**Kick-off: hexacopter crop sprayer**

Contractors who treat terraces, orchards and small wet fields can't get a tractor in, and they lose hours with knapsack sprayers. We will build them a battery hexacopter that sprays 16 litres per flight. We plan 200 a year. It is a mid-priced working tool: cost matters, but a day lost in season matters more.

**Flying and spraying**
- Carry 16 litres (16 kg) and hover for 13 minutes with a full tank.
- Total thrust at least 1.8 times take-off weight.
- Spray at least 1.5 L/min, with the outermost nozzles at least 1.5 m apart.
- Use our customers' flat-fan tips: 110 degrees, ISO size 01, 0.39 L/min each at 3 bar.
- Span in flying trim no more than 2.7 m, rotors included.

**Transport and handling**
- Packed and standing on its own feet, it fits a van bay of 1.1 x 1.0 m, 0.85 m high, antennas included.
- Crews ready it and pack it without tools.
- No more than 27 kg with batteries and an empty tank, so that two people can lift it.

**Batteries**
- Use the packs that customers already charge: 22.2 V, 28 Ah, 3.4 kg, 156 x 274 x 42 mm, with locating studs 5 mm high on top. How many, and how they are connected, is open.

**Conditions**
- Landings at 3 g with a full tank.
- Air up to 40 °C, drifting spray, fertiliser, dust and sun.
- The pilot needs a forward camera, height over the crop and satellite position.

Choice of processes and suppliers is open. Please show me the main alternatives with numbers, and say plainly which targets still need a test.

---

## What 16 litres asks of six rotors

I budget 22.9 kg with batteries and an empty tank, so take-off is 38.9 kg. Each rotor carries 6.5 kgf in hover. For full thrust I set 13.5 kgf (132 N) per rotor.

With 762 mm propellers the ideal hover power is 6 x 63.6^1.5 / √(2 x 1.225 x 0.456) = 2.9 kW. At two thirds overall efficiency that is 4.3 kW. Thirteen minutes (0.22 h) then take 946 Wh.

The other load cases are a 3 g landing and the hand that folds the craft.

## Main choices, sized at the brief's limits

| Choice | Taken | Alternative and why it loses |
|---|---|---|
| Packing the arms | Hang down from hinges 392 mm from the centre | Swung level through 90°, the motors lie √(392² + 433²) = 584 mm out: 1.26 m across. Swung 120°, each motor lands on the next hinge, which is only 392 mm away |
| Rotor | 762 mm, motors 825 mm out, 63 mm between tips | 858 mm fills the 2.7 m span and saves 11% ideal power, but each arm hangs 96 mm lower. With the same floor clearance the craft stands 844 mm high, which leaves 6 mm in the van |
| Batteries | Two packs in series, 44.4 V, 1,243 Wh | One pack holds 622 Wh; even the lighter craft needs about 825. In parallel, hover current doubles from 97 to 194 A |
| Nozzles | Under the side and rear motors, 1,718 mm apart outside | A 1.5 m boom is one more thing to fold. Front nozzles would blow mist at the camera |
| Arm lock | Screwed collar round the joint | A latch on one side needs adjusting as it wears; the collar draws the whole joint face together |

## Legs as long as the hanging arms

A hanging arm reaches 482 mm below its pivot. The pivot stands 544 mm high, which leaves 62 mm to the floor. On the way down the nozzles swing lower, to about 29 mm above level ground. The legs splay 20° to skids 594 mm apart. The tank hangs between the legs, and the packs lie on it under the body, where they slide out to the rear.

In a 3 g landing each leg takes 38.9 x 9.81 x 3 / 4 = 286 N. Even with all the weight at the body, the bending moment at the socket is 286 x 0.174 = 50 N m. In a 20 x 1 mm tube that gives 184 MPa, well below the yield of 7075. Landing on one skid doubles it to about 370 MPa, still below. A box pillar between the body plates turns this moment into push and pull in the plates.

## A hinge that thrust pushes shut

The pivot lies 15 mm below the arm's axis. Lift therefore closes the joint at its top edge: 132 N x 0.433 m = 57 N m, or about 1.7 kN on a 34 mm lever. The 5 mm pin sees about the same force in double shear, 43 MPa. The M48 x 3 collar takes out play and holds the arm's weight. It travels 31 mm by hand, and its last four turns lock.

Along the arm:
- Tube, 40 x 1 mm: 54 N m gives 46 MPa, and up to about three times that beside its screw holes.
- Cast root, 36 mm round with a 2.2 mm wall: 67 N m gives 36 MPa.
- Body plates, 40 mm apart between their middles: about 2.2 kN each way per arm.

Carbon tubes would save about 0.3 kg over six arms. The mass limit doesn't ask for it, and aluminium suits the clamped and screwed ends.

## Motor and blades

Hover needs at most 717 W / 298 rad/s = 2.4 N m per motor, against 3.8 rated. Full thrust at 4,100 rpm needs about 5.0, against a peak of 5.7. The motor drives the propeller directly. At 100 rpm/V its no-load speed is 4,440 rpm, so nearly empty packs may fall short of full thrust.

Thrust passes through a clip into the lower 6901 bearing: 132 N against a dynamic rating of about 2.9 kN. Each blade pulls about 2.5 kN at full speed. A steel bush carries this in double shear between hub and strap, so the M5 bolt only clamps. The blades fold on the same bushes, held by spring friction.

## Liquid

Three tips give 1.26 L/min at the pump's 3.5 bar; four give 1.7. The pump is rated at 5 L/min. The flow target needs 2.8 bar at the tips, so hoses and filters may lose 0.7 bar. The tank empties in about 9.5 minutes, inside one flight.

## Pieces and processes at 200 craft a year

| Pieces | Material | Process and what it asks |
|---|---|---|
| Body plates | aluminium 7075-T6 | laser cut, flat, all holes in one cut |
| Roots, motor pods | aluminium A356 | investment cast, then heat treated outside; stock on the pods' fitted faces |
| Hinge halves, collars | aluminium 7075-T6 | turned, then milled; round about one axis |
| Arm tubes, legs, skids | aluminium 7075-T6 | sawn from stock tube |
| Pod covers, leg sockets | aluminium 6061-T6 | milled |
| Motor bases and bells | aluminium 6061-T6 | turned, then milled |
| Propeller hubs | aluminium 7075-T6 | milled from flat bar |
| Blades | PA6-GF30 | injection moulded, 1,200 of each hand a year; eye cored to even its walls |
| Tank | HDPE | rotomoulded; one hollow piece, generous radii |
| Canopy | ASA | vacuum formed, 3° draft |
| Pump plate, deck | phenolic laminate | routed |
| Mast foot and clamp | PA12 | sintered from powder, no tooling |

I buy the stators, magnet rings, bearings, pump, nozzles, radar, camera, radio and flight controller.

## Leads and hoses across an open hinge

Two power leads and one signal lead run inside each root and tube. A 19 mm way through the hinge passes the 16 x 8 mm plug. An arm draws 16 A in hover and 48 A at full thrust, through a 60 A plug and an 80 A fuse. Spray hoses stay outside the arms, with a loop at each hinge they cross.

Each controller sits in a sealed pod on a finned cover. The distribution board lies between the body plates behind foam walls.

## Building and servicing

1. Screw the roots between the plates; add legs, skids, tank and pump.
2. Build each arm with its closed pod, and pin it to its root.
3. Lower the distribution board through the top plate's 164 mm opening, plug in the arms and fit the deck.
4. Fit canopy, mast, propellers and packs.

The boards come out the same way. To take a rotor off, open the pod's cover, unscrew the motor from inside and pull its shaft clip.

## Check against the brief

| Target | Verdict |
|---|---|
| 16 litres | To be tested: I work out about 16.2 to the brim, so hardly any air space; the tank must grow before its mould is cut |
| 13 min hover | To be tested: needs 76% of the packs' energy, or about 84% at the parts' summed mass in 40 °C air; if that is too much, mass must come off |
| Thrust 1.8 x weight | To be tested: 81 / 38.9 = 2.1 by calculation, 2.0 at the summed mass; include nearly empty packs |
| 1.5 L/min | To be tested: 1.7 at 3.5 bar, before hose losses |
| Nozzles 1.5 m apart | Met: 1.72 m |
| Span 2.7 m | Met: 2.41 m |
| Van bay | Met: about 0.97 x 0.87 m, 0.75 m high |
| No tools | Met: collars, latches and plugs work by hand |
| 27 kg | Met on budget, 22.9 kg; a first sum of the parts is about 1.4 kg higher, so weigh it |
| Customers' packs and tips | Tips met: 110-01 flat fans. Two packs of 156 x 274 x 42 mm fit, but the latches hold the upper one only if recesses under it take the 5 mm studs. Ask customers: without recesses it needs a latch of its own, and its studs clear the body plate by only 0.7 mm |
| 3 g landing | To be tested: legs hold by calculation; tees and clamps need a drop test |
| 40 °C, spray and dust | To be tested: I estimate the hottest transistors near 140 of 150 °C at full thrust in 45 °C air |
| Fertiliser and sun | Not shown: metals, seals and plastics need exposure tests |
| Camera, height, position | Camera and satellite antenna: met. Height: missed as drawn, since the radar looks straight ahead; its bracket must turn it down to the crop |
| Mid price | Not costed; needs quotes for 200 a year |

Weak spots still open:
- The side nozzles pass the skids by an estimated 8 mm while folding. Tolerances are still to be worked out; if they use that up, the rods must be shorter.
- The arm's first bending mode is estimated at 25 Hz, which the rotors cross at 1,500 rpm while spinning up. The controllers must be set to pass it quickly.
- The battery plugs are the only isolator. A switch within reach but clear of the rotors isn't in the model yet.

The worst one: the fold stop has no pad, so an arm must be lowered by hand. A falling arm would bend the hinge's tongue, which carries about 1.7 kN at full thrust and could then fail in flight. Safe folding is therefore missed. Before release, each arm needs a damper that acts well out from the hinge pin and slows its fall. An arm of about 1.6 kg drops roughly 0.4 m, so the damper has to take up about 6 J. Its stroke and force are still to be worked out, and so are mounts that clear the collar's path and the spray hoses. The model doesn't have this damper yet.

design.py (build123d, millimetres) builds the pieces and their assembly, and ends with product, the parts list, where each made piece names the folder of its shop programs. Its other words: bodies: what moves as one, the first standing still; joins: how the copies of a body hold; joints: a tree, each at 0 in the pose drawn; stops: copies that meet at the end of a range; cables: drawn only; order: each copy with the way it comes from, and how far; show: about six seconds of the product at work; carries: the load of its use; yearly: how many are made in a year; spec: the ratings, loads, sizes and flows of such a product; drives: what moves each axis; tools: tool points with their payload; balances: it walks, flies, swims or balances. Part 1 of 4:

FILE: design.py
"""Folding six-rotor crop sprayer, 16 litres, with its arms hanging and its blades stowed. The nose points to -y."""
from functools import cache
from math import atan2, cos, degrees, pi, radians, sin, sqrt, tan

from build123d import *


# ---------------------------------------------------------------- axes
ARM_COUNT = 6
SPRAY_ARMS = (0, 1, 2, 3)  # the side and rear arms carry nozzles
MAST_ARM, STATUS_ARM = 4, 3
ROTOR_R = 825
PIVOT_R, PIVOT_DROP = 392, 15
JOINT_R = 402  # where the faces of the hinge halves meet
FOLD = 93  # the motor's weight swings a hanging arm a little past plumb, against its stop
BLADE_R, BLADE_TOE = 35, 3  # stowed blades lean toward each other
BLADE_SWING = (229, 236)  # until the trailing edge meets the hub, or the leading edge the strap

# ---------------------------------------------------------------- screws
# Those in tapped metal go in with threadlocker, but for the canopy's and the thumb screws; all nuts have nylon inserts.
CLEAR = {3: 3.4, 4: 4.5, 5: 5.5}
PITCH = {3: 0.5, 4: 0.7, 5: 0.8, 6: 1}
LEAD_IN = 0.5
BOND, TUBE_BOND = 0.1, 0.3  # play on the diameter of a glued seat: machined, and in a tube's raw bore
SLIP = 0.1  # play on the diameter of a clamp before it is drawn shut
CUTTER_R, SMALL_CUTTER_R = 5.5, 3.5  # inside corners that cutters of 10 and 6 mm leave
SAW_D, SLIT = 50, 1.5  # the pinch slits are plunged with a slitting saw

# ---------------------------------------------------------------- landing gear
LEG_D, LEG_WALL, LEG_LEN, SPLAY = 20, 1, 530, 20
LEG_BORE = LEG_D + SLIP
LEG_X, LEG_Y = 108, 67  # where a leg's axis meets the bottom plate
RING_D = 26  # sockets, clamps and tees round the tubes
SOCKET_BACK, SOCKET_W, SOCKET_BASE, SOCKET_FLOOR, SOCKET_END = 16, 44, 14, 12, 44
PILLAR_X, PILLAR_SIZE, PILLAR_WALL = 5, (25, 40), 1.5  # a box over each socket turns the leg's moment into pull and push in the two plates
SOCKET_SCREWS = [(PILLAR_X + x, y) for x in (-8.5, 8.5) for y in (-16, 16)]
SOCKET_EAR_X, EAR_W, SOCKET_THREAD = 21, 12, 12
SOCKET_PINCH, SOCKET_SAW = (17.5, -38), (29, -33)  # the slit runs up into the base, so that the boss closes on its leg
LEG_KEY_RUN = 10  # from the top of a leg to the screw that keys it in its socket, since tank and packs hang on the legs
SKID_LEN = 560
SLEEVE_D, SLEEVE_HOLE, SLEEVE_LEN = 38, 19, 155
PLUG_LEN, PLUG_HEAD, PLUG_RIB = 14, 5, 0.4
TEE_LEN, TEE_RISE, TEE_GAP, TEE_WEB, TEE_DRAFT = 50, 42, 0.4, 3.5, 1.5
TEE_BOLTS, TEE_BOSS_D, TEE_BOSS = [(x, 19) for x in (-19, 19)], 8, 14.5
CLAMP_H, CLAMP_REACH, CLAMP_FACE, CLAMP_SLIT, CLAMP_BOLT = 14, 26, 6, 3, 19.5
TANK_CLAMP_RUN, PUMP_CLAMP_RUN = 165, 330  # down the leg
LEG_RUN = SOCKET_FLOOR + LEG_LEN + LEG_D / 2

# ---------------------------------------------------------------- body
PLATE_T = 2
BODY_HALF = [(78, -186), (122, -161), (139, -112), (167, -64), (200, -25)]  # front right quarter of the canopy's rim
BOTTOM_MARGIN, TOP_INSET, OPENING_D = 1, 6, 164  # deck and distribution board come out through the opening
NOSE_TAB_W, NOSE_TAB_Y = 72, -212
GROMMET_D, GROMMETS = 22, [(-90, -21), (-90, 21), (90, -21)]
SPLASH_R, SPLASH_L, SPLASH_T = 103, 66, 6  # closed-cell foam shuts the electronics bay between the roots
ROOT_IN, ROOT_BOX, ROOT_BLEND, ROOT_LEN = 104, 100, 214, 277
ROOT_W, ROOT_H, ROOT_CORNER, ROOT_D, ROOT_WALL = 48, 38, 4.5, 36, 2.2
ROOT_FLARE, ROOT_DRAFT = 0.8, 1
ROOT_SCREWS = [(x, y) for x in (18, 44, 70) for y in (-13, 13)]  # from the root's inner end
DRAIN_R, DRAIN_D, DRAIN_PAD_D, DRAIN_PAD = 230, 6.5, 18, 3.6  # also takes an antenna or a thin lead
ROOT_BOSS_D, ROOT_BOSS_R, ROOT_THREAD = 9, 1, 8
ROOT_PEGS, PEG_D, PEG_PLAY, PEG_SLOT = [(8, 0), (80, 0)], 5, 0.2, 7  # they aim the root in both plates: the inner in a hole, the outer in a slot
CANOPY_WALL, CANOPY_DRAFT, CANOPY_DECK, CANOPY_TOP, CANOPY_EDGE, CREASE_R = 2, 3, 53, 66, 4, 100
WING_FOOT, WING_IN, WING_OUT, WING_TIP, WING_CREASE = (46, -52), (58, -44), (155, -83), (5, 172), -16
NOSE_FOOT, NOSE_APEX, NOSE_CORNER, NOSE_RIDGE = -40, -73, (44, -182), 3
NOTCH_W, NOTCH_H, RIM_GAP = ROOT_W + 5, ROOT_H + 0.5, 0.2
FASTENER_Z, POST_T, POST_Y, POST_BACK, POST_THREAD = 19, 10, 173, 6, 9
BLOCK_W, BLOCK_T, BLOCK_H, FLANK_SCREW_Z, BLOCK_SCREWS = 20, 8, 14, 9, [(x, 0) for x in (-6, 6)]
WASHER, SEAL_GAP = (4.3, 12, 1), 0.8  # ISO 7093, over a rubber washer that it squeezes
FLANK_SEAL = (3.2, 6, 1)
CAMERA_W, CAMERA_D, CAMERA_H, CAMERA_Y, CAMERA_SPIGOT = 100, 29, 28, -187, 12
NOSE_NOTCH_W, NOSE_NOTCH_H = 13, 20.5  # open below, so that the canopy lifts off the camera's leads
LAMP_X, LAMP_D, LAMP_T = 34, 17, 3
CAMERA_SCREWS = [(x, -14) for x in (-25, 25)]

UNDER_Z = SLEEVE_D / 2 + LEG_RUN * cos(radians(SPLAY))
FLOOR_Z = UNDER_Z + PLATE_T
ARM_Z = FLOOR_Z + ROOT_H / 2
ROOF_Z = FLOOR_Z + ROOT_H + PLATE_T

# ---------------------------------------------------------------- hinge, from the joint face
THREAD_D, THREAD_PITCH, THREAD_RUN = 48, 3, 2  # M48 x 3, chamfered to its core
LIP_D, LIP_LEN, THREAD_LEN, SLEEVE_OD, HINGE_LEN = 43, 16, 12, 42, 61
SLEEVE_BORE, SLEEVE_FLOOR = ROOT_D + TUBE_BOND, ROOT_IN + ROOT_LEN - JOINT_R  # the root is bonded 40 deep, pinched, and keyed by two screws
BAND_D, LUG_LEN, LUG_R, LUG_BOLT, LUG_SAW = 43, 8, 29, 25.5, (-58, -37)
SIDE_SCREW_X, KEY_HOLE_D = -45, 3.2
WAY_D, RECESS_D, RECESS_DEPTH = 19, 36, 18  # an XT60 plug passes the way
PIVOT_X = PIVOT_R - JOINT_R
PIN_D, PIN_FIT, PIN_PLAY, PIN_HEAD_D, PIN_END = 5, 0.03, 0.1, 7, 1.2  # a headed pin that slips through fork and tongue
PIN_CLIP, PIN_GROOVE = (3.2, 7, 0.6), 0.65  # DIN 6799
PIN_GRIP, PIN_END_PLAY = 21, 0.3
CHEEK_Y, CHEEK_REACH, PIN_POCKET_W, LUG_SPOT_D = (PIN_GRIP - PIN_END_PLAY) / 2, 7.5, 8, 6  # head and clip lie sunk, under the collar's path
KNUCKLE_R, TONGUE_W, TOOTH_W, TOOTH_LEN, SIDE_PLAY = 5, 12, 12, 5, 0.2
FLANGE_LEN, FLANGE_WEB, SPIGOT_LEN, SPIGOT_BORE, STOP_SCREW_X = 13, 5, 46, 32, 53
COLLAR_D, COLLAR_LEN, COLLAR_GRIP, COLLAR_TAIL_D, COLLAR_PARK, COLLAR_PLAY = 54, 47, 40, 51, 3, 0.4
CORD, CORD_GROOVE_D, CORD_GROOVE_W, CORD_X = 1.5, 42.4, 2.2, 44  # an O-ring, squeezed 20% on the tube, keeps the collar from shaking loose
FLUTES, FLUTE_D, FLUTE_DEPTH = 12, 14, 0.9
COLLAR_ROOM = THREAD_LEN + LIP_LEN + FLANGE_LEN
COLLAR_TRAVEL = COLLAR_PARK + LIP_LEN + THREAD_LEN
TUBE_D, TUBE_WALL, TUBE_LEN = 40, 1, 360
TUBE_TAPER, TUBE_TAPER_ANGLE = 1.8, 15  # leads the collar's O-ring on, to ISO 3601-2
TUBE_NOSE_D = TUBE_D - 2 * TUBE_TAPER * tan(radians(TUBE_TAPER_ANGLE))
TUBE_R = JOINT_R + FLANGE_LEN

# ---------------------------------------------------------------- pod, from the motor axis
POD_IN = TUBE_R + TUBE_LEN + 1 - ROTOR_R  # the tube ends short of its socket's floor
POD_OUT, POD_W, POD_H, POD_CORNER, POD_EDGE = 47, 58, 46, 6, 2.5
POD_WALL, POD_ROOF, POD_POST, POD_ROOM_R, POD_COVE = 2.5, 4, 11.5, 8, 1.5
POD_GASKET_T, POD_GASKET_GAP = 1, 0.8  # under the cover; the motor is bedded on flange sealant
NECK_D, NECK_LEN, NECK_BLEND, NECK_WAY, NECK_SLIT_LEN, KEY_SCREW_X = 45, 36, 7.5, 20, 28, POD_IN - 20
NECK_BORE, NECK_RIDGE = TUBE_D + SLIP, 24  # the ridge, with flanks at this angle, gives the key screw a seat and its thread
PINCH_REACH, PINCH_H, PINCH_SEAT, PINCH_SPOT_D = 28, 12, 5, 7
PINCH_SCREWS = [(POD_IN - back, y) for back in (31, 19) for y in (-25, 25)]
FLANK_SLOTS, FLANK_SLOT, FLANK_SLOT_DEPTH = [(x, z) for x in (-21, 19) for z in range(-12, 13, 8)], (30, 6), 0.8  # ribs stand between them
COVER_T, COVER_THREAD, FIN_DEPTH, FIN_GAP, FIN_SPAN, FIN_YS = 5, 8, 3, 4, (-38, 20), range(-12, 13, 6)
COVER_INSET = 5.5
COVER_SCREWS = [(x, side * (POD_W / 2 - COVER_INSET)) for x in (POD_IN + COVER_INSET, POD_OUT - COVER_INSET) for side in (-1, 1)]
ESC_L, ESC_W, ESC_CORNER, ESC_T, ESC_LIFT, ESC_BOSS_D = 86, 48, 9, 1.6, 10, 6
ESC_SCREWS = [(x, side * y) for x, y in ((-39, 11.5), (39.5, 7)) for side in (-1, 1)]
ESC_SUPPLY, ESC_SIGNAL, ESC_PHASES = [(-33, 4.5), (-33, -4.5)], (-25, 0), [(35, y) for y in (-14, 0, 14)]
ESC_CANS, CAN_PITCH, CAN_PIN_D = [(x, y) for x in (-32.3, -21.7, -11.1) for y in (-17.3, 17.3)], 5, 1
BULLET_D, BULLET_OD, BULLET_LEN, BULLET_TAIL, BULLET_GRIP = 4, 5.5, 8, 2, 6  # the motor's plugs
PAD_X, PAD_SIZE, PAD_T, PAD_GAP = 19, (22, 40), 1, 0.8  # under the transistors
BREATHER_AT, BREATHER_D, MEMBRANE_D, MEMBRANE_T = (-15, 0), 2.5, 10, 0.3  # the sealed pod breathes through a membrane inside its cover
SILL_H, SILL_W, SILL_THREAD, SILL_HOLE = 7, 22, 9.5, 11  # round the rod's blind thread

# ---------------------------------------------------------------- motor, from the pod's top
MOTOR_D, MOTOR_H = 91, 40
BASE_D, BASE_T, PILOT_D, PILOT_H = 88, 4, 30, 2
STATOR_D, STATOR_H, STATOR_Z, CARRIER_D, SEAT_D, TEETH = 81, 20, 9, 52, 56, 36
CAN_BORE, CAN_H, CAN_Z, AIR_GAP, MAGNETS = 87, 26, 7, 0.5, 40
BEARING_D, BEARING_W, SHAFT_D, RACE_D, SHOULDER_D = 24, 6, 12, 15.8, 21  # bearing 6901-2RS, whose lips shut the pod's roof
BEARING_SEAT = BEARING_D - 0.01  # M7
HOLLOW_IN, HOLLOW_OUT, HOLLOW_Z = 30, 48, 11
VENTS, VENT_D, VENT_R = 12, 10, 35.5
MOTOR_PCD, PROP_PCD = 38, 31
BELL_Z = STATOR_Z + STATOR_H
BELL_H = MOTOR_H - BELL_Z
BELL_NOSE, BELL_HUB_D, BELL_ROOF, BELL_RIM_D, BELL_SPIGOT, BELL_CROWN_D, BELL_FALL = 3, 40, 8, 82, 1, 70, 1.2
BELL_SEAT = CAN_Z + CAN_H - BELL_Z
WINDOWS, WINDOW_W, WINDOW_TOP = 16, 10, 7
SHAFT_HEAD_D, SHAFT_HEAD, SHAFT_LEN, SHAFT_PRESS = 16, 2, 46, 0.03
JOURNAL_D = SHAFT_D - 0.01  # g6: the rotor slips through the inner rings by hand, and lifts off once its clip is out
CLIP_D, CLIP_OD, CLIP_T, CLIP_GROOVE = 9, 18.5, 1.1, 1.15  # DIN 6799
SHIM_D, SHIM_T = 18, 0.3  # DIN 988, picked to leave 0.05 of end play
CLIP_Z = -PILOT_H - SHIM_T

# ---------------------------------------------------------------- propeller
HUB_D, HUB_T, HUB_EAR_W, STRAP_W, STRAP_T, STRAP_SLOT = 42, 12, 18, 18, 3, (36, 6)
HUB_FLANGE = 4
BUSH_D, BUSH_BORE, BLADE_PLAY, WAVE_T, NYLON_T = 10, 5.2, 0.2, 0.8, 2
BUSH_SEAT, BUSH_NECK_D, BUSH_NECK, BUSH_FIT, BUSH_EDGE = 3, 7, 2.5, 0.03, 0.3  # seated in hub and strap, the bush takes the blade's 2.5 kN in double shear
BLADE_WASHER, WAVE_WASHER = (10.5, 20, NYLON_T), (10.5, 18, WAVE_T)
BLADE_EYE_D, BLADE_EYE_T, PROP_PITCH, BLADE_EDGE, CAMBER = 32, 9, 277, 0.9, 0.04
EYE_GROOVE, EYE_WEB, EYE_DRAFT = (9, 13), 4.5, 0.1  # the eye is cored out between its boss and its rim
BLADE_GATE, GATE_STUB = (3, 4), 0.2  # the gate stays open until the eye is packed
BUSH_LEN = WAVE_T + BLADE_EYE_T + NYLON_T
# from the pivot, leading edge, trailing edge, thickness, share of the full twist
BLADE_ROWS = [(7, 13.5, 13.5, 5.3, 0), (16, 16, 18, 5.5, 0.03), (30, 18, 25, 5.7, 0.25), (50, 22, 35, 5.2, 0.65), (80, 24, 41, 4.5, 0.95),
              (125, 24, 41, 4.3, 1), (180, 22, 37, 3.8, 1), (240, 20, 31, 3.1, 1), (295, 18, 26, 2.4, 1), (326, 17, 23, 2.1, 1),
              (339, 14.5, 21, 1.9, 1), (346, 10, 17, 1.7, 1)]

# ---------------------------------------------------------------- spray rods
ROD_X, ROD_D, ROD_WALL, ROD_LEN = 34, 16, 1, 85  # the side arms' nozzles swing clear of the skids
HOLDER_D, HOLDER_H, HOLDER_SPIGOT, HOLDER_THREAD = 20, 6, 20, 10
MOUNT_H, STUD_D, STUD_LEN = 20, 6, 8  # a rubber mount lets a knocked rod swing aside
HOSE_D, MAIN_HOSE_D, ROOT_TIE_R, ROOT_TIE_DROP, ARM_TIE_R, ARM_TIE_DROP, TIE_T = 8, 12, 324, 35, 615, 26, 1.2
LEG_TIE_RUN, LEG_TIE_DROP, LEG_TIE_TURN, HOSE_PAIR = 205, 19, 40, (-4.5, 4.5)  # two hoses rise beside each rear leg
NOZZLE_LEN, NOZZLE_D, NOZZLE_SPIGOT, NOZZLE_INLET, NOZZLE_MOUTH, NOZZLE_CROSS, NOZZLE_WAY = 24, 18, 15, 17, 10, 13, 5
STRAINER_D, STRAINER_AT, STRAINER_H = 20, 25, 10
HEAD_D, HEAD_LEN, HEAD_COLLAR_D, HEAD_COLLAR = 15, 37, 20, 8
VALVE_DROP, VALVE_TILT, VALVE_REACH = 10, 75, 22
LOBE_D, LOBE_SKIRT, LOBE_CROWN, LOBE_FLUTES, TIP_D, TIP_FLANGE, TIP_LEN = 26, 10, 6, 8, 9, 2, 9
FITTING_WALL, FITTING_GRIP, STEM_GAP, UNION_R, UNION_DROP = 3, 12, 12, 755, 46
FITTING_LEN, MAIN_FITTING_LEN = HOSE_D + FITTING_GRIP, MAIN_HOSE_D + FITTING_GRIP
FORK_PITCH, FORK_LEN, FORK_BODY, FORK_REACH, BRANCH_AT, BRANCH_LEAN = 15, 24, 8, 80, (-8, 118, 253), 8  # a tee and two forks hang in a row under the tank
OUTLET_DROP, OUTLET_REACH, OUTLET_TURN, METER_LEN = 15, 22, 30, 56

# ---------------------------------------------------------------- tank, from the middle of its top
TANK_Z, TANK_WALL, TANK_EDGE, FILLER_EDGE = 439, 2.5, 10, 6
# Each insert comes in a polythene plug, which is spin welded into a blind socket (shear joint, 0.3 tight); the rotomould can't hold inserts
INSERT_D, INSERT_COLLAR_D, INSERT_PLUG_D, INSERT_LEN, INSERT_FLANGE, INSERT_WAIST = 7, 11, 14, 12, 2, (0.4, 3)
ANCHOR_D, ANCHOR_COLLAR_D, ANCHOR_PLUG_D = 12, 20, 24  # the four that carry 24 kg of tank, liquid and packs: 1 MPa in the wall at rest, 5 MPa at 5 g
INSERT_HOLE, INSERT_WALL = 14, 2.8  # the wall grows thicker over the mould's hot pins
CHANNEL_R, CHANNEL_DEPTH = 40, 3  # they stiffen the top and pass the battery straps
SCOOP_R, SCOOP_Y, SCOOP_FALL = 20, 176, 7  # room for a finger under the packs' rear end
TANK_TOP_X = LEG_X + (UNDER_Z - TANK_Z) * tan(radians(SPLAY)) - (RING_D / 2 + INSERT_FLANGE) / cos(radians(SPLAY))
TANK_X, TANK_BILGE, TANK_KEEL_X, TANK_H = 168, 118, 45, 165
TANK_REAR, TANK_FRONT, TANK_BROW, TANK_WAIST, TANK_HEEL, CHIN = 208, -196, -134, 92, 162, 47
REAR_CHEEK, FRONT_CHEEK = ((128, TANK_REAR), (TANK_X, 140)), ((128, TANK_FRONT), (TANK_X, -105))
SPOUT_TOP, SPOUT_ROOT, SPOUT_BACK, SPOUT_TIP, SPOUT_LIP, SPOUT_SIDE = 10, -100, -135, -293, 26, ((88, -150), (50, -293))
FILLER_Y, FILLER_Z, FILLER_TILT, FILLER_D, FILLER_PITCH, FILLER_H, FILLER_BORE = -240, -2, 15, 77, 5, 22, 50
RIB_Z, RIB_TURNS, RIB_H, RIB_TIP, RIB_ANGLE, RIB_PLAY = 4.3, 2, 2.2, 1.4, 30, 0.6  # the moulded thread
OUTLET_Y, OUTLET_D, OUTLET_H, OUTLET_BORE, OUTLET_EDGE = -45, 40, 20, 20, 3  # a neck, threaded outside like the filler
CAP_D, CAP_H, CAP_WALL, CAP_LOBES, CAP_SCALLOP_D, CAP_SCALLOP, CAP_RIB, CAP_VENT = 94, 22, 3, 12, 20, 2, (80, 12, 1.5), 3
CAP_RELIEF, GASKET_HOLE, GASKET_D, GASKET_T, GASKET_SQUEEZE = 6, 54, 84.6, 2, 0.4
BILL_BORE, BILL_FOOT, BILL_D, BILL_LEN, BILL_MOUTH, BILL_WALL = 1.6, 1.5, 6, 7, (6, 0.6), 0.5  # the vent valve's duckbill, with its lips parted
CAP_BORE, CAP_Z = FILLER_D + 2 * RIB_PLAY, FILLER_H + GASKET_T - GASKET_SQUEEZE
TRAY_SCREWS = [(x, y) for x in (-90, 90) for y in (-78, 192)]
SPARE_TOP, SPARE_HEEL = [(side * x, y) for x, y in ((41, -100), (112, 10), (112, 42), (23, 192)) for side in (-1, 1)], [(x, 66) for x in (-21, 21)]
RADAR_INSERTS, RADAR_BEND = [(x, 28) for x in (-16, 16)], 52  # down the chin
BRACKET_W, BRACKET_T, BRACKET_FOOT, BRACKET_DROP, BRACKET_BEND = 58, 3, 36, 76, 3
RADAR_W, RADAR_H, RADAR_T, RADAR_DROP = 68, 70, 22, 56
RADAR_SCREWS = [(x, z) for x in (-23, 23) for z in (-42, -70)]

# ---------------------------------------------------------------- battery and pump
PACK_W, PACK_L, PACK_H, PACK_Y, PACK_EDGE = 156, 274, 42, 46, 4
PACK_STUDS, PACK_STUD_D, PACK_STUD_H, PACK_PLAY = [(x, y) for x in (-25, 25) for y in (-115, 100)], 20, 5, 0.3  # the cases stack
PACK_SEAM_X, PACK_SEAM, PACK_DIMPLE_D = 52, 0.8, 18
TRAY_W, TRAY_T, TRAY_FRONT, TRAY_REAR = 204, 2, -87, 203
FENCE_W, FENCE_H, FENCE_BEND, FENCE_CORNER = 130, 62, 2, 8  # the tray's front is bent up before both packs
FENCE_Y = PACK_Y - PACK_L / 2 - PACK_PLAY
TRAY_WINDOWS, TRAY_WINDOW = [(x, y) for x in (-36, 36) for y in (-38, 46, 130)], (58, 70)
TRAY_BAY_W, TRAY_SPARES = 130, [(x, y) for x in (-90, 90) for y in (70, 135)]
BELT_W, BELT_T, BELT_YS, BELT_SLOT = 25, 1.5, (-40, 70), (4, 30)
LATCH_REACH, LATCH_W, LATCH_H, LATCH_EDGE = 23, 18, 11, 1.5
THUMB_D, THUMB_H = 20, 4  # DIN 653
MAIN_PLUGS, PACK_LEAD_Y = [(-205, 82, 21), (-150, 82, 45)], 118  # they hang on their leads beside the packs, free for the hand
PUMP_L, PUMP_W, PUMP_H, PUMP_AXIS_Z, PUMP_FOOT, PUMP_FOOT_L, PUMP_FOOT_Y, PUMP_PLATE_T = 123, 76, 52, 24, 3, 68, -20, 3
PUMP_CAN_D, PUMP_CAN_LEN, PUMP_END_CAP, PUMP_BOSS_D, PUMP_BOSS = 44, 44, 8, 18, 3
TIE_ROD_X, TIE_ROD_D, TIE_LUG_D, TIE_LUG_LEN = 24.5, 4, 8, 22
CRANK_W, CRANK_L, CRANK_H, VALVE_COVER_T, SWITCH_BOX = 38, 46, 44, 5, (28, 30, 28)
CRANK_Y = PUMP_BOSS + PUMP_CAN_LEN + (CRANK_L - PUMP_L) / 2
VALVE_SCREWS, VALVE_DOME, VALVE_DUCT = [(0, 19), *[(x, y) for x in (-15, 15) for y in (-19, 2)]], (24, 13), (22, 7)
PORT_Y, PORT_Z, PORT_REACH, ELBOW_TURNS = 22, 34, 34, (0, 90)
PUMP_PLATE = (84, 2 * LEG_Y + 2 * CLAMP_REACH + 4)
PUMP_SCREWS, PUMP_SPARES = [[(x, y) for x in (-33, 33) for y in ys] for ys in ((-40, -4), (-48, -31, 6))]

# ---------------------------------------------------------------- electronics
PDB_SIZE, PDB_CORNER, PDB_T, PDB_LIFT, DECK_LIFT, DECK_T = 120, 8, 2, 10, 15, 2
PDB_SCREWS = [(x, y) for x in (-50, 50) for y in (-50, 50)]
AUX_SOCKETS, AUX_NOTCH = [(x, y) for x in (-51, 51) for y in (-37, 37)], (24, 11)
ARM_SOCKET_R, BOARD_HOLE_D = 44, 3.2
XT60_PITCH, ARM_PIN_D, AUX_PIN_D, ESC_LEAD_D = 7.2, 2.7, 4.5, 3.75
VOLTS = 44.4
XT60, QS10, QS10_GRIP, QS10_POLE, PLUG_NOSE = (16, 8, 16), (32, 16, 28), 18, 7, 7
MAIN_PADS = [(-48, y) for x, y in GROMMETS if x < 0]  # minus, plus
TERMINAL_W, TERMINAL_H, TERMINAL_PITCH, TERMINAL_PIN_D = 10, 6.5, 4.435, 1.85  # nine pins
RING_LUG_T, RING_LUG_D, RING_LUG_NECK, RING_LUG_LEN = 2, 10, 7, 20
CONTROLLER_AT, CONTROLLER = (0, -12), (72, 46, 16)
POWER_MODULE_AT, POWER_MODULE = (0, 43), (52, 32, 14)
RECEIVER_AT, RECEIVER = (0, -150), (50, 40, 11)
CONTROLLER_PORTS = [*[(x, -23) for x in (-24, -12, 0, 24)], *[(x, 23) for x in (-30, 0, 30)], *[(x, y) for x in (-36, 36) for y in (-6, 3, 12)]]
FOAM, FOAM_T = (46, 28), 2
MAIN_LEAD, ARM_LEAD, PHASE_LEAD, THIN_LEAD = 8.5, 4.5, 3.5, 2.5
ARM_BUNDLE = [(3, 0, ARM_LEAD), (-3, 0, ARM_LEAD), (0, 5, THIN_LEAD)]  # across, up, diameter
PHASE_BUNDLE = [(-1, -2, PHASE_LEAD), (2.4, 0, PHASE_LEAD), (-1, 2, PHASE_LEAD)]
MAIN_BUNDLE, SENSOR_BUNDLE = [(-3.5, 0, MAIN_LEAD), (4, -6, THIN_LEAD)], [(3, y, THIN_LEAD) for y in (-4, 4)]

# ---------------------------------------------------------------- mast
MAST_R, MAST_D, MAST_LEN, MAST_SEAT = 216, 6, 150, 18
SADDLE_L, SADDLE_WALL, SADDLE_GAP, SADDLE_EAR, SADDLE_BOLT, SADDLE_POST_D = 14, 5, 0.5, 4, 34, 12
PUCK_D, PUCK_H, WHIP_DROP, STATUS_DROP = 60, 15, 18.7, 215

LOW = (Align.CENTER, Align.CENTER, Align.MIN)
HIGH = (Align.CENTER, Align.CENTER, Align.MAX)
CUT = Mode.SUBTRACT


# ================================================================ helpers
def facet(a, b, c, inside):
    """The plane through three points, facing away from the point inside."""
    a, b, c = Vector(a), Vector(b), Vector(c)
    normal = (b - a).cross(c - a)
    return Plane(a, z_dir=normal if normal.dot(a - Vector(inside)) > 0 else -normal)


def faceted(planes, inset=0):
    """The block that these planes bound."""
    with BuildPart() as block:
        Box(900, 900, 900)
        for plane in planes:
            split(bisect_by=plane.offset(-inset), keep=Keep.BOTTOM)
    return block.part


def rounded(block, radius):
    """The block grown by the radius, which rounds all its edges."""
    with BuildPart() as grown:
        add(block)
        offset(amount=radius, kind=Kind.ARC)
    return grown.part


def polygon(points):
    area = sum(a[0] * b[1] - b[0] * a[1] for a, b in zip(points, [*points[1:], points[0]]))
    return Face(Wire.make_polygon(points if area > 0 else points[::-1]))


def about_z(points):
    """A half section (radius, z) to revolve about Z."""
    return Plane.XZ * polygon(points)


def about_x(points):
    """A half section (radius, x) to revolve about X."""
    return polygon([(x, r) for r, x in points])


def circle_of(d, count, start=45):
    return [(d / 2 * cos(radians(start + 360 * k / count)), d / 2 * sin(radians(start + 360 * k / count))) for k in range(count)]


def tube(d, wall, length):
    with BuildPart() as stock:
        with BuildSketch():
            Circle(d / 2)
            Circle(d / 2 - wall, mode=CUT)
        extrude(amount=length)
    return stock.part


def ring(bore, d, length):
    return tube(d, (d - bore) / 2, length)


# ================================================================ frames
FLIP = Rot(180, 0, 0)
ALONG_X, TO_FRONT, TO_REAR = Rot(0, 90, 0), Rot(90, 0, 0), Rot(-90, 0, 0)  # they turn z to +x, -y and +y
HEADINGS = [Rot(0, 0, 360 * k / ARM_COUNT) for k in range(ARM_COUNT)]
ROOTS = [Pos(0, 0, ARM_Z) * heading for heading in HEADINGS]
ARMS = [root * Pos(PIVOT_R, 0, -PIVOT_DROP) * Rot(0, FOLD, 0) * Pos(-PIVOT_R, 0, PIVOT_DROP) for root in ROOTS]
PODS = [arm * Pos(ROTOR_R, 0, 0) for arm in ARMS]
COVERS = [pod * Pos(0, 0, -POD_H / 2 - POD_GASKET_GAP) for pod in PODS]
MOTORS = [pod * Pos(0, 0, POD_H / 2) for pod in PODS]
BLADE_PINS = [motor * Pos(0, side * BLADE_R, MOTOR_H + HUB_T) * Rot(0, 0, 180 + side * BLADE_TOE) for motor in MOTORS for side in (1, -1)]
RODS = [COVERS[k] * Pos(ROD_X, 0, -COVER_T - MOUNT_H) for k in SPRAY_ARMS]
NOZZLES = [rod * Pos(0, 0, -HOLDER_H - ROD_LEN) for rod in RODS]
HEADS = [nozzle * Pos(0, 0, -NOZZLE_LEN) for nozzle in NOZZLES]
TIP_SEAT, VALVE_SEAT = Pos(0, 0, -HEAD_LEN), Pos(0, 0, -VALVE_DROP) * Rot(-VALVE_TILT, 0, 0) * Pos(0, 0, -VALVE_REACH)
SIDES = [Rot(0, 0, 0), Rot(0, 0, 180)]
HIPS = [side * Pos(LEG_X, y, 0) for side in SIDES for y in (-LEG_Y, LEG_Y)]
LEGS = [Pos(0, 0, UNDER_Z) * hip * Rot(0, -SPLAY, 0) for hip in HIPS]
GEAR = [side * Pos(LEG_X, 0, UNDER_Z) * Rot(0, -SPLAY, 0) for side in SIDES]
SKIDS = [gear * Pos(0, 0, -LEG_RUN) * TO_FRONT for gear in GEAR]
TEES = [leg * Pos(0, 0, -LEG_RUN) * Plane.YZ.location for leg in LEGS]
TANK_CLAMPS = [leg * Pos(0, 0, -TANK_CLAMP_RUN) * Rot(180 * (k % 2 == 0), 0, 0) for k, leg in enumerate(LEGS)]
PUMP_CLAMPS = [leg * Pos(0, 0, -PUMP_CLAMP_RUN) * Rot(180 * (k % 2 == 0), 0, 0) for k, leg in enumerate(LEGS[2:])]
PUMP_SEAT = GEAR[1] * Pos(-RING_D / 2, 0, -PUMP_CLAMP_RUN) * Rot(0, -90, 0) * Rot(0, 0, 180)
PUMP = PUMP_SEAT * Pos(0, 0, PUMP_PLATE_T)
ROOT_FACES = [side * Pos(0, 0, ROOT_H / 2) for side in (FLIP, Pos())]
DRAIN = ROOT_FACES[0] * Pos(DRAIN_R - ROOT_IN, 0)
LEAN = Rot(CANOPY_DRAFT, 0, 0)
FASTENER = Pos(0, -BODY_HALF[0][1], 0) * LEAN * Pos(0, 0, FASTENER_Z) * TO_REAR
FLANK_ENDS = [[Vector(sx * x, sy * y) for x, y in BODY_HALF[2:4]][::sx * sy] for sx in (1, -1) for sy in (1, -1)]
FLANKS = [Pos((a + b) / 2) * Rot(0, 0, degrees(atan2(a.Y - b.Y, a.X - b.X))) for a, b in FLANK_ENDS]  # on the canopy's rim, y outward
FLANK_SCREWS = [flank * LEAN * Pos(0, 0, FLANK_SCREW_Z) * TO_REAR for flank in FLANKS]
BLOCKS = [flank * Pos(0, -CANOPY_WALL - BLOCK_T / 2) * LEAN for flank in FLANKS]
TANK = Pos(0, 0, TANK_Z)
FILLER = Pos(0, FILLER_Y, FILLER_Z) * Rot(FILLER_TILT, 0, 0)
OUTLET = Pos(0, OUTLET_Y, -TANK_H - OUTLET_H)
ELBOW = Pos(0, 0, -OUTLET_DROP) * Rot(0, 0, OUTLET_TURN)
OUTLET_NECK = Pos(0, 0, OUTLET_H) * FLIP  # from the outlet to the foot of its neck
CHIN_FACE = Pos(0, TANK_FRONT, -TANK_WAIST) * Rot(CHIN, 0, 0)
HEEL_FACE = Plane((0, TANK_REAR, -TANK_WAIST), x_dir=(1, 0, 0), z_dir=(0, TANK_H - TANK_WAIST, TANK_HEEL - TANK_REAR)).location
INSERTS = [*[Pos(x, y, 0) for x, y in TRAY_SCREWS + SPARE_TOP],
           *[CHIN_FACE * Pos(x, 0, -down) * TO_FRONT for x, down in RADAR_INSERTS],
           *[HEEL_FACE * Pos(x, down, 0) for x, down in SPARE_HEEL]]
ANCHORS = [TANK.inverse() * clamp * Pos(-RING_D / 2 - INSERT_FLANGE, CLAMP_BOLT, 0) * ALONG_X for clamp in TANK_CLAMPS]
INSERT_SOCKETS = {INSERT_PLUG_D: INSERTS, ANCHOR_PLUG_D: ANCHORS}
BRACKET = TANK * CHIN_FACE * Pos(0, -INSERT_FLANGE, -RADAR_BEND) * Rot(-CHIN, 0, 0)
TRAY_Z = TANK_Z + INSERT_FLANGE + TRAY_T
PDB_Z = FLOOR_Z + PDB_LIFT + PDB_T
DECK_Z = PDB_Z + DECK_LIFT + DECK_T
SADDLE = ROOTS[MAST_ARM] * Pos(MAST_R, 0, 0)
MAST_Z = ROOT_H / 2 + SADDLE_WALL


# ================================================================ body
def body_outline(inset=0):
    right = BODY_HALF + [(x, -y) for x, y in BODY_HALF[::-1]]
    rim = Wire.make_polygon(right + [(-x, y) for x, y in right[::-1]])
    return Face(rim.offset_2d(-inset, Kind.INTERSECTION) if inset else rim)


@cache
def canopy_form(inset=0, below=0):
    """The canopy as a solid: a drafted skirt under a deck, on which two wings and a nose wedge leave a sunken star."""
    deck, top, lean = CANOPY_DECK, CANOPY_TOP, tan(radians(CANOPY_DRAFT))
    within, fall = (120, 0, deck), (top - deck) / (WING_TIP[1] - WING_CREASE)
    wing = faceted([facet((*WING_FOOT, deck), (*WING_IN, top), end, within) for end in ((*WING_OUT, top), (*WING_TIP, deck))], inset)
    flanks = [facet((0, NOSE_FOOT, deck), (0, NOSE_APEX, top), (side * NOSE_CORNER[0], NOSE_CORNER[1], top), (0, -150, deck)) for side in (1, -1)]
    nose = rounded(faceted(flanks, NOSE_RIDGE), NOSE_RIDGE - inset)
    with BuildPart() as crown:
        with Locations((0, 0, deck - inset)):
            Box(900, 900, 200, align=HIGH)
        add([wing, wing.mirror(Plane.YZ), nose])
        with BuildSketch(Plane.YZ) as side_view:
            with Locations((WING_CREASE, top - inset)):
                add(polygon([(0, 0), (-300, 0), (-300, -100), (300, -100), (300, -300 * fall)]))
            fillet(side_view.vertices().sort_by_distance((WING_CREASE, top))[0], CREASE_R)
        extrude(amount=300, both=True, mode=Mode.INTERSECT)
    with BuildPart() as form:
        loft([Pos(0, 0, z) * body_outline(inset + z * lean) for z in (-below, top + 1)], ruled=True)
        add(crown.part, mode=Mode.INTERSECT)
        skirt = [face for face in form.faces() if abs(face.normal_at().Z) < 0.1]
        fillet(list({edge for face in skirt for edge in face.edges() if edge.center().Z > 1}), CANOPY_EDGE - inset)
    return form.part


def make_canopy():
    with BuildPart() as canopy:
        add(canopy_form())
        add(canopy_form(CANOPY_WALL, 1), mode=CUT)
        split(bisect_by=Plane.XY.offset(RIM_GAP))
        with PolarLocations(BODY_HALF[-1][0], ARM_COUNT):
            Box(40, NOTCH_W, 2 * NOTCH_H, mode=CUT)
        with Locations(FASTENER):
            Hole(CLEAR[4] / 2, 5)
        with Locations(*FLANK_SCREWS):
            Hole(CLEAR[3] / 2, 5)
        with Locations((0, CAMERA_Y)):
            Box(NOSE_NOTCH_W, 20, 2 * NOSE_NOTCH_H, mode=CUT)
    return canopy.part


def root_section(x, wall=0):
    """A section across the root: a box whose sides lean in from the parting, which blends to a circle."""
    run = min(max((x - ROOT_BOX) / (ROOT_BLEND - ROOT_BOX), 0), 1)
    share, lean, corner, radius = run + ROOT_FLARE * run * (1 - run), radians(ROOT_DRAFT), ROOT_CORNER - wall, ROOT_D / 2 - wall
    cz = ROOT_H / 2 - ROOT_CORNER
    cy = ROOT_W / 2 - ROOT_CORNER / cos(lean) - cz * tan(lean)
    side, arc = Vector(ROOT_W / 2 - wall / cos(lean), 0), [Vector(cy + corner * cos(a), cz + corner * sin(a)) for a in (lean, pi / 4, pi / 2)]
    box = [side, (side + arc[0]) / 2, *arc, Vector(0, cz + corner)]
    quarter = [p * (1 - share) + Vector(cos(radians(a)), sin(radians(a))) * radius * share for p, a in zip(box, (0, 12, 24, 42, 60, 90))]
    half = [(p.X, p.Y) for p in quarter] + [(-p.X, p.Y) for p in quarter[-2::-1]]
    runs = [[Vector(x, way * y, way * z) for y, z in half[k:k + 3]] for way in (1, -1) for k in range(0, 10, 2)]
    return Face(Wire([Edge.make_line(a, c) if (b - a).cross(c - a).length < 1e-6 else Edge.make_three_point_arc(a, b, c) for a, b, c in runs]))


@cache
def root_form(wall=0):
    """The root as a solid, so far inside its skin."""
    with BuildPart() as form:
        for stations in ((0, ROOT_BOX), (ROOT_BOX, (ROOT_BOX + ROOT_BLEND) / 2, ROOT_BLEND), (ROOT_BLEND, ROOT_LEN)):
            loft([root_section(x, wall) for x in stations], ruled=len(stations) == 2)
    return form.part


@cache
def root_hollow():
    """It leaves a boss for each screw, and a pad round the drain."""
    with BuildPart() as hollow:
        add(root_form(ROOT_WALL))
        with Locations(*[face * Pos(x, y, -ROOT_THREAD) for face in ROOT_FACES for x, y in ROOT_SCREWS]):
            Cylinder(ROOT_BOSS_D / 2, ROOT_THREAD, align=LOW, mode=CUT)
        fillet([edge for edge in hollow.edges() if edge.is_closed], ROOT_BOSS_R)
        with Locations(DRAIN):
            Cylinder(DRAIN_PAD_D / 2, DRAIN_PAD, align=HIGH, mode=CUT)
    return hollow.part


@cache
def root_skin():
    with BuildPart() as skin:
        add(root_form())
        with Locations(*[face * Pos(x, y) for face in ROOT_FACES for x, y in ROOT_PEGS]):
            Cylinder(PEG_D / 2, PLATE_T, align=LOW)
        ends = skin.edges().group_by(Axis.Z)
        chamfer(ends[0] + ends[-1], LEAD_IN)
    return skin.part


def make_root():
    with BuildPart() as root:
        add(root_skin())
        add(root_hollow(), mode=CUT)
        with Locations(*ROOT_SCREWS):
            Hole(4 / 2)
        with Locations(Pos(JOINT_R + SIDE_SCREW_X - ROOT_IN, 0, 0) * TO_FRONT):
            Hole(KEY_HOLE_D / 2)
        with Locations(DRAIN):
            Hole(DRAIN_D / 2, 2 * DRAIN_PAD)
    return root.part


# ================================================================ tank
@cache
def tank_form():
    """The tank as a solid: flanks that lie along the legs, a vee bottom, and a spout that carries the filler."""
    middle = (0, 0, -TANK_H / 2)
    across = lambda a, b, inside=middle: facet((0, *a), (1, *a), (0, *b), inside)
    upright = lambda side, a, b, inside=middle: facet((side * a[0], a[1], 0), (side * a[0], a[1], 1), (side * b[0], b[1], 0), inside)
    hull = [Plane.XY, across((0, -TANK_H), (1, -TANK_H)), across((TANK_REAR, 0), (TANK_REAR, 1)), Plane(HEEL_FACE),
            across((TANK_BROW, 0), (TANK_FRONT, -TANK_WAIST)), Plane(CHIN_FACE * TO_FRONT)]
    for side in (1, -1):
        hull += [Plane((side * TANK_TOP_X, 0, 0), z_dir=(side * cos(radians(SPLAY)), 0, sin(radians(SPLAY)))),
                 Plane((side * TANK_X, 0, 0), z_dir=(side, 0, 0)),
                 facet((side * TANK_X, 0, -TANK_BILGE), (side * TANK_X, 1, -TANK_BILGE), (side * TANK_KEEL_X, 0, -TANK_H), middle),
                 upright(side, *REAR_CHEEK), upright(side, *FRONT_CHEEK)]
    throat = (0, TANK_FRONT, -SPOUT_LIP)
    beak = [Plane.XY.offset(SPOUT_TOP), Plane(FILLER), across((SPOUT_TIP, 0), (SPOUT_TIP, 1), throat),
            across((SPOUT_TIP, -SPOUT_LIP), (TANK_FRONT, TANK_EDGE * 2 - TANK_WAIST), throat),
            across((SPOUT_BACK, SPOUT_TOP), (SPOUT_BACK + SPOUT_TOP, 0), throat), across((SPOUT_ROOT, 0), (SPOUT_ROOT, 1), throat),
            *[upright(side, *SPOUT_SIDE, throat) for side in (1, -1)]]
    blocks = [rounded(faceted(planes, TANK_EDGE), TANK_EDGE) for planes in (hull, beak)]
    with BuildPart() as form:
        add(blocks)
        with Locations(*[Pos(0, y, CHANNEL_R - CHANNEL_DEPTH) * ALONG_X for y in BELT_YS]):
            Cylinder(CHANNEL_R, 2 * TANK_X, mode=CUT)
        with Locations(Pos(0, SCOOP_Y, 0) * Rot(-SCOOP_FALL, 0, 0) * Pos(0, 0, SCOOP_R) * TO_REAR):
            Cylinder(SCOOP_R, 4 * SCOOP_R, mode=CUT)
        with Locations(FILLER * Pos(0, 0, FILLER_H)):
            Cylinder(FILLER_D / 2, FILLER_H + 5, align=HIGH)
        fillet(form.faces().sort_by(Axis.Z)[-1].edges(), FILLER_EDGE)
        with Locations(OUTLET):
            Cylinder(OUTLET_D / 2, OUTLET_H + 5, align=LOW)
        fillet(form.faces().sort_by(Axis.Z)[0].edges(), OUTLET_EDGE)
    return form.part


@cache
def insert_socket(d):
    """The room for an insert's plug."""
    return turned([(0, -INSERT_HOLE), (d / 2 - LEAD_IN, -INSERT_HOLE), (d / 2, LEAD_IN - INSERT_HOLE), (d / 2, 0), (0, 0)])


@cache
def insert_boss(d):
    """The wall that grows round a socket."""
    with BuildPart() as boss:
        Cylinder(d / 2 + INSERT_WALL, INSERT_HOLE + INSERT_WALL, align=HIGH)
        fillet(boss.edges().sort_by(Axis.Z)[0], INSERT_WALL)
    return boss.part


@cache
def tank_room():
    with BuildPart() as room:
        add(tank_form())
        offset(amount=-TANK_WALL, kind=Kind.ARC)
        for d, frames in INSERT_SOCKETS.items():
            add([frame * insert_boss(d) for frame in frames], mode=CUT)
    return room.part


def thread_turn(d, tip):
    """One turn of the filler's trapezoidal thread, standing on the diameter d."""
    foot = tip / 2 + (RIB_H + RIB_PLAY) * tan(radians(RIB_ANGLE / 2))
    section = about_z([(d / 2 - RIB_PLAY, -foot), (d / 2 + RIB_H, -tip / 2), (d / 2 + RIB_H, tip / 2), (d / 2 - RIB_PLAY, foot)])
    with BuildPart() as turn:
        sweep(section, Edge.make_helix(FILLER_PITCH, FILLER_PITCH, d / 2), is_frenet=True)
    return turn.part


@cache
def tank_skin():
    with BuildPart() as skin:
        add(tank_form())
        for neck, d in ((FILLER, FILLER_D), (OUTLET * OUTLET_NECK, OUTLET_D)):
            add([neck * Pos(0, 0, RIB_Z + k * FILLER_PITCH) * thread_turn(d, RIB_TIP) for k in range(RIB_TURNS)])
    return skin.part


def insert_rooms():
    return [frame * insert_socket(d) for d, frames in INSERT_SOCKETS.items() for frame in frames]


def make_tank():
    with BuildPart() as tank:
        add(tank_skin())
        add(tank_room(), mode=CUT)
        with Locations(FILLER * Pos(0, 0, FILLER_H)):
            Hole(FILLER_BORE / 2, 2 * TANK_WALL)
        with Locations(OUTLET):
            Hole(OUTLET_BORE / 2, 2 * TANK_WALL)
        add(insert_rooms(), mode=CUT)
    return tank.part


# ================================================================ propeller
def camber_point(row, hand, u):
    """On a blade section's mean line, u of the way from the leading edge to the trailing one."""
    x, lead, trail, _, twist = row
    y = lead - u * (lead + trail)
    rise = PROP_PITCH / (2 * pi * (x + BLADE_R)) * y + 4 * CAMBER * (lead + trail) * u * (1 - u)
    return Vector(x, hand * y, twist * rise)


def blade_section(row, hand):
    steps = [(1 - cos(pi * k / 8)) / 2 for k in range(9)]
    half = lambda u: Vector(0, 0, sqrt(u) * ((row[3] - BLADE_EDGE / 2) * 1.3 * (1 - u) + BLADE_EDGE / 2))
    skin = [camber_point(row, hand, u) + half(u) for u in steps[::-1]] + [camber_point(row, hand, u) - half(u) for u in steps[1:]]
    return Face(Wire([Edge.make_spline(skin, parameters=[sqrt(u) * -1 for u in steps[::-1]] + [sqrt(u) for u in steps[1:]]), Edge.make_line(skin[-1], skin[0])]))


@cache
def blade(hand):
    with BuildPart() as foil:
        loft([blade_section(row, hand) for row in BLADE_ROWS])
        eye, half = BLADE_EYE_D / 2, BLADE_EYE_T / 2
        revolve(about_z([(0, -half), (eye - EYE_DRAFT, -half), (eye, 0), (eye - EYE_DRAFT, half), (0, half)]))
        boss, rim = EYE_GROOVE
        for side in (1, -1):
            revolve(about_z([(boss, side * half), (boss + EYE_DRAFT, side * EYE_WEB / 2), (rim - EYE_DRAFT, side * EYE_WEB / 2), (rim, side * half)]), mode=CUT)
        with Locations((-eye, 0)):
            Box(2 * GATE_STUB, *BLADE_GATE)
        Hole((BUSH_D + BLADE_PLAY) / 2)
    return foil.part


def make_blade_ccw():
    return blade(1)


def make_blade_cw():
    return blade(-1)

def make_prop_hub():
    with BuildPart() as hub:
        with BuildSketch() as plan:
            Circle(HUB_D / 2)
            SlotCenterToCenter(2 * BLADE_R, HUB_EAR_W, rotation=90)
            fillet([v for v in plan.vertices() if 1 < abs(v.Y) < HUB_D / 2], 6)
        extrude(amount=HUB_T)
        with Locations((0, 0, HUB_FLANGE)):
            Box(2 * HUB_D, 2 * BLADE_R - HUB_EAR_W, HUB_T, align=LOW, mode=CUT)
        Hole((SHAFT_HEAD_D + SIDE_PLAY) / 2)
        with Locations(*circle_of(PROP_PCD, 4)):
            Hole(CLEAR[4] / 2)
        with Locations((0, BLADE_R), (0, -BLADE_R)):
            Hole(5 / 2)
            with Locations((0, 0, HUB_T)):
                Hole(BUSH_D / 2, BUSH_SEAT)
    return hub.part


def make_prop_strap():
    with BuildPart() as strap:
        with BuildSketch():
            SlotCenterToCenter(2 * BLADE_R, STRAP_W, rotation=90)
            SlotOverall(*STRAP_SLOT, rotation=90, mode=CUT)
            with Locations((0, BLADE_R), (0, -BLADE_R)):
                Circle(BUSH_NECK_D / 2, mode=CUT)
        extrude(amount=STRAP_T)
    return strap.part


def make_pivot_bush():
    """Its origin lies level with the hub's top."""
    bore, body, neck, top, edge = BUSH_BORE / 2, (BUSH_D - BUSH_FIT) / 2, (BUSH_NECK_D - BUSH_FIT) / 2, BUSH_LEN + BUSH_NECK, BUSH_EDGE
    with BuildPart() as bush:
        revolve(about_z([(bore, -BUSH_SEAT), (body, -BUSH_SEAT), (body, BUSH_LEN), (neck, BUSH_LEN), (neck, top - edge), (neck - edge, top), (bore, top)]))
    return bush.part


# ================================================================ plates
def spots(frames, points):
    """Where these points of each frame lie in plan."""
    return [tuple((frame * Pos(*point)).position)[:2] for frame in frames for point in points]


ROOT_HOLES = spots([heading * Pos(ROOT_IN, 0) for heading in HEADINGS], ROOT_SCREWS)
BLOCK_HOLES = spots(BLOCKS, BLOCK_SCREWS)
SOCKET_HOLES = spots(HIPS, SOCKET_SCREWS)
CAMERA_HOLES = spots([Pos(0, CAMERA_Y)], CAMERA_SCREWS)
PUMP_BOLTS = [(0, side * (LEG_Y + CLAMP_BOLT)) for side in (1, -1)]
BELT_SLOTS = [(side * (PACK_W + BELT_SLOT[0]) / 2, y) for side in (1, -1) for y in BELT_YS]


def peg_seats():
    inner, outer = [ROOT_IN + x for x, _ in ROOT_PEGS]
    with BuildSketch() as seats:
        with PolarLocations(inner, ARM_COUNT):
            Circle((PEG_D + PEG_PLAY) / 2)
        with PolarLocations(outer, ARM_COUNT):
            SlotOverall(PEG_SLOT, PEG_D + PEG_PLAY)
    return seats.sketch


def make_bottom_plate():
    with BuildPart() as plate:
        with BuildSketch() as plan:
            add(body_outline(-BOTTOM_MARGIN))
            Rectangle(NOSE_TAB_W, -NOSE_TAB_Y, align=(Align.CENTER, Align.MAX))
            fillet(plan.vertices(), 5)
            with Locations(*GROMMETS):
                Circle(GROMMET_D / 2, mode=CUT)
        extrude(amount=PLATE_T, dir=(0, 0, 1))
        with Locations(*ROOT_HOLES, *SOCKET_HOLES, (0, POST_Y)):
            Hole(CLEAR[4] / 2)
        extrude(peg_seats(), PLATE_T, mode=CUT)
        with Locations(*PDB_SCREWS, *CAMERA_HOLES, *BLOCK_HOLES):
            Hole(CLEAR[3] / 2)
    return plate.part


def make_top_plate():
    with BuildPart() as plate:
        with BuildSketch() as plan:
            add(body_outline(TOP_INSET))
            fillet(plan.vertices(), 5)
            Circle(OPENING_D / 2, mode=CUT)
        extrude(amount=PLATE_T, dir=(0, 0, 1))
        with Locations(*ROOT_HOLES, *SOCKET_HOLES, (0, POST_Y)):
            Hole(CLEAR[4] / 2)
        extrude(peg_seats(), PLATE_T, mode=CUT)
    return plate.part


def make_deck():
    with BuildPart() as deck:
        with BuildSketch() as plan:
            Rectangle(PDB_SIZE, PDB_SIZE)
            chamfer(plan.vertices(), PDB_CORNER)
            with Locations(*AUX_SOCKETS):
                RectangleRounded(*AUX_NOTCH, SMALL_CUTTER_R, mode=CUT)
        extrude(amount=DECK_T)
        with Locations(*PDB_SCREWS):
            Hole(CLEAR[3] / 2)
    return deck.part


def make_battery_tray():
    with BuildPart() as tray:
        with BuildSketch() as plan:
            with Locations((0, (TRAY_FRONT + TRAY_REAR) / 2)):
                Rectangle(TRAY_W, TRAY_REAR - TRAY_FRONT)
            with Locations((0, PACK_Y + PACK_L / 2)):
                Rectangle(TRAY_BAY_W, PACK_L, align=(Align.CENTER, Align.MIN), mode=CUT)
            fillet(plan.vertices(), 5)
            with Locations(*TRAY_WINDOWS):
                RectangleRounded(*TRAY_WINDOW, 8, mode=CUT)
            with Locations(*BELT_SLOTS):
                SlotOverall(*BELT_SLOT[::-1], rotation=90, mode=CUT)
        extrude(amount=TRAY_T)
        with BuildSketch(Plane.YZ) as fence:
            heel, knee = (FENCE_Y - TRAY_T, 0), (FENCE_Y, TRAY_T)
            add(polygon([(TRAY_FRONT, 0), heel, (FENCE_Y - TRAY_T, FENCE_H), (FENCE_Y, FENCE_H), knee, (TRAY_FRONT, TRAY_T)]))
            fillet(fence.vertices().sort_by_distance(heel)[0], FENCE_BEND + TRAY_T)
            fillet(fence.vertices().sort_by_distance(knee)[0], FENCE_BEND)
        extrude(amount=FENCE_W / 2, both=True)
        fillet(tray.edges().filter_by(Axis.Y).group_by(Axis.Z)[-1], FENCE_CORNER)
        with Locations(*TRAY_SCREWS, *TRAY_SPARES):
            Hole(CLEAR[5] / 2)
    return tray.part


def make_pump_plate():
    with BuildPart() as plate:
        with BuildSketch() as plan:
            Rectangle(*PUMP_PLATE)
            chamfer(plan.vertices(), 28)
            fillet(plan.vertices(), 5)
        extrude(amount=PUMP_PLATE_T)
        with Locations(*PUMP_BOLTS):
            Hole(CLEAR[5] / 2)
        with Locations(*PUMP_SCREWS):
            Hole(CLEAR[4] / 2)
    return plate.part


def make_canopy_post():
    skirt = lambda z: -BODY_HALF[0][1] - CANOPY_WALL - z * tan(radians(CANOPY_DRAFT)) - POST_Y
    with BuildPart() as post:
        extrude(Plane.YZ * polygon([(-POST_BACK, 0), (skirt(0), 0), (skirt(ROOT_H), ROOT_H), (-POST_BACK, ROOT_H)]), POST_T / 2, both=True)
        with Locations(FLIP, Pos(0, 0, ROOT_H)):
            Hole(4 / 2, POST_THREAD)
            Hole((4 - PITCH[4]) / 2, POST_THREAD + 2)
        with Locations(Pos(0, -POST_Y) * FASTENER):
            Hole(4 / 2)
    return post.part


BLOCK_FOOT, BLOCK_FACE = LEAN.inverse() * FLIP, BLOCKS[0].inverse() * FLANK_SCREWS[0] * Pos(0, 0, -CANOPY_WALL)


def make_canopy_block():
    """Its foot is cut at the skirt's draft."""
    with BuildPart() as block:
        Box(BLOCK_W, BLOCK_T, 2 * BLOCK_H)
        split(bisect_by=Plane(BLOCK_FOOT), keep=Keep.BOTTOM)
        with Locations(BLOCK_FACE, *[BLOCK_FOOT * Pos(x, y) for x, y in BLOCK_SCREWS]):
            Hole(3 / 2)
    return block.part


def splash_wall(leads):
    """With a notch under the top plate for so many thin leads."""
    with BuildPart() as wall:
        with BuildSketch():
            Rectangle(SPLASH_L, ROOT_H)
            if leads:
                with Locations((0, ROOT_H / 2)):
                    Rectangle(leads * THIN_LEAD, 2 * THIN_LEAD, mode=CUT)
        extrude(amount=SPLASH_T)
    return wall.part


def make_splash_wall():
    return splash_wall(0)


def make_nose_wall():
    return splash_wall(2)


def make_battery_latch():
    """A turn button behind the lower pack, which a thumb screw clamps."""
    with BuildPart() as latch:
        with BuildSketch() as plan:
            Circle(LATCH_W / 2)
            Rectangle(LATCH_REACH, LATCH_W, align=(Align.MIN, Align.CENTER))
            fillet(plan.vertices().group_by(Axis.X)[-1], 3)
        extrude(amount=LATCH_H)
        chamfer(latch.edges().group_by(Axis.Z)[-1], LATCH_EDGE)
        Hole(CLEAR[5] / 2)
    return latch.part


def make_radar_bracket():
    foot = Rot(CHIN, 0, 0)
    with BuildPart() as bracket:
        with BuildSketch(Plane.YZ) as profile:
            tip = [tuple((foot * Pos(0, y, BRACKET_FOOT)).position)[1:] for y in (0, -BRACKET_T)]
            knee = (-BRACKET_T, -BRACKET_T * tan(radians(CHIN / 2)))
            add(polygon([(0, -BRACKET_DROP), (0, 0), *tip, knee, (-BRACKET_T, -BRACKET_DROP)]))
            fillet(profile.vertices().sort_by_distance((0, 0))[0], BRACKET_BEND + BRACKET_T)
            fillet(profile.vertices().sort_by_distance(knee)[0], BRACKET_BEND)
        extrude(amount=BRACKET_W / 2, both=True)
        with Locations(*[Pos(x, 0, z) * TO_FRONT for x, z in RADAR_SCREWS]):
            Hole(CLEAR[3] / 2, 5)
        with Locations(*[foot * Pos(x, 0, RADAR_BEND - down) * TO_FRONT for x, down in RADAR_INSERTS]):
            Hole(CLEAR[5] / 2, 5)
    return bracket.part


def saddle(post):
    """Half of the clamp round a root, with or without the post that takes the mast."""
    with BuildPart() as half:
        with BuildSketch(Plane.YZ):
            RectangleRounded(ROOT_W + 2 * SADDLE_WALL, 2 * MAST_Z, ROOT_CORNER + SADDLE_WALL)
            Rectangle(2 * SADDLE_BOLT + 10, 2 * (SADDLE_GAP + SADDLE_EAR))
        extrude(amount=SADDLE_L / 2, both=True)
        split(bisect_by=Plane.XY.offset(SADDLE_GAP))
        add(Pos(ROOT_IN - MAST_R, 0, 0) * root_form(), mode=CUT)
        with Locations((0, SADDLE_BOLT), (0, -SADDLE_BOLT)):
            Hole(CLEAR[3] / 2)
        if post:
            with Locations((0, 0, MAST_Z)):
                Cylinder(SADDLE_POST_D / 2, MAST_SEAT, align=LOW)
                Cylinder(MAST_D / 2 + BOND, MAST_SEAT, align=LOW, mode=CUT)
    return half.part


def make_mast_foot():
    return saddle(True)


def make_mast_clamp():
    return saddle(False)


def make_outlet_gasket():
    return ring(OUTLET_BORE, OUTLET_D, GASKET_T)


# ================================================================ hinge
def lug_outline():
    with BuildSketch() as lug:
        Circle(BAND_D / 2)
        Rectangle(EAR_W, LUG_R, align=(Align.CENTER, Align.MAX))
        fillet([v for v in lug.vertices() if -LUG_R + 1 < v.Y < -1], SMALL_CUTTER_R)
    return lug.sketch
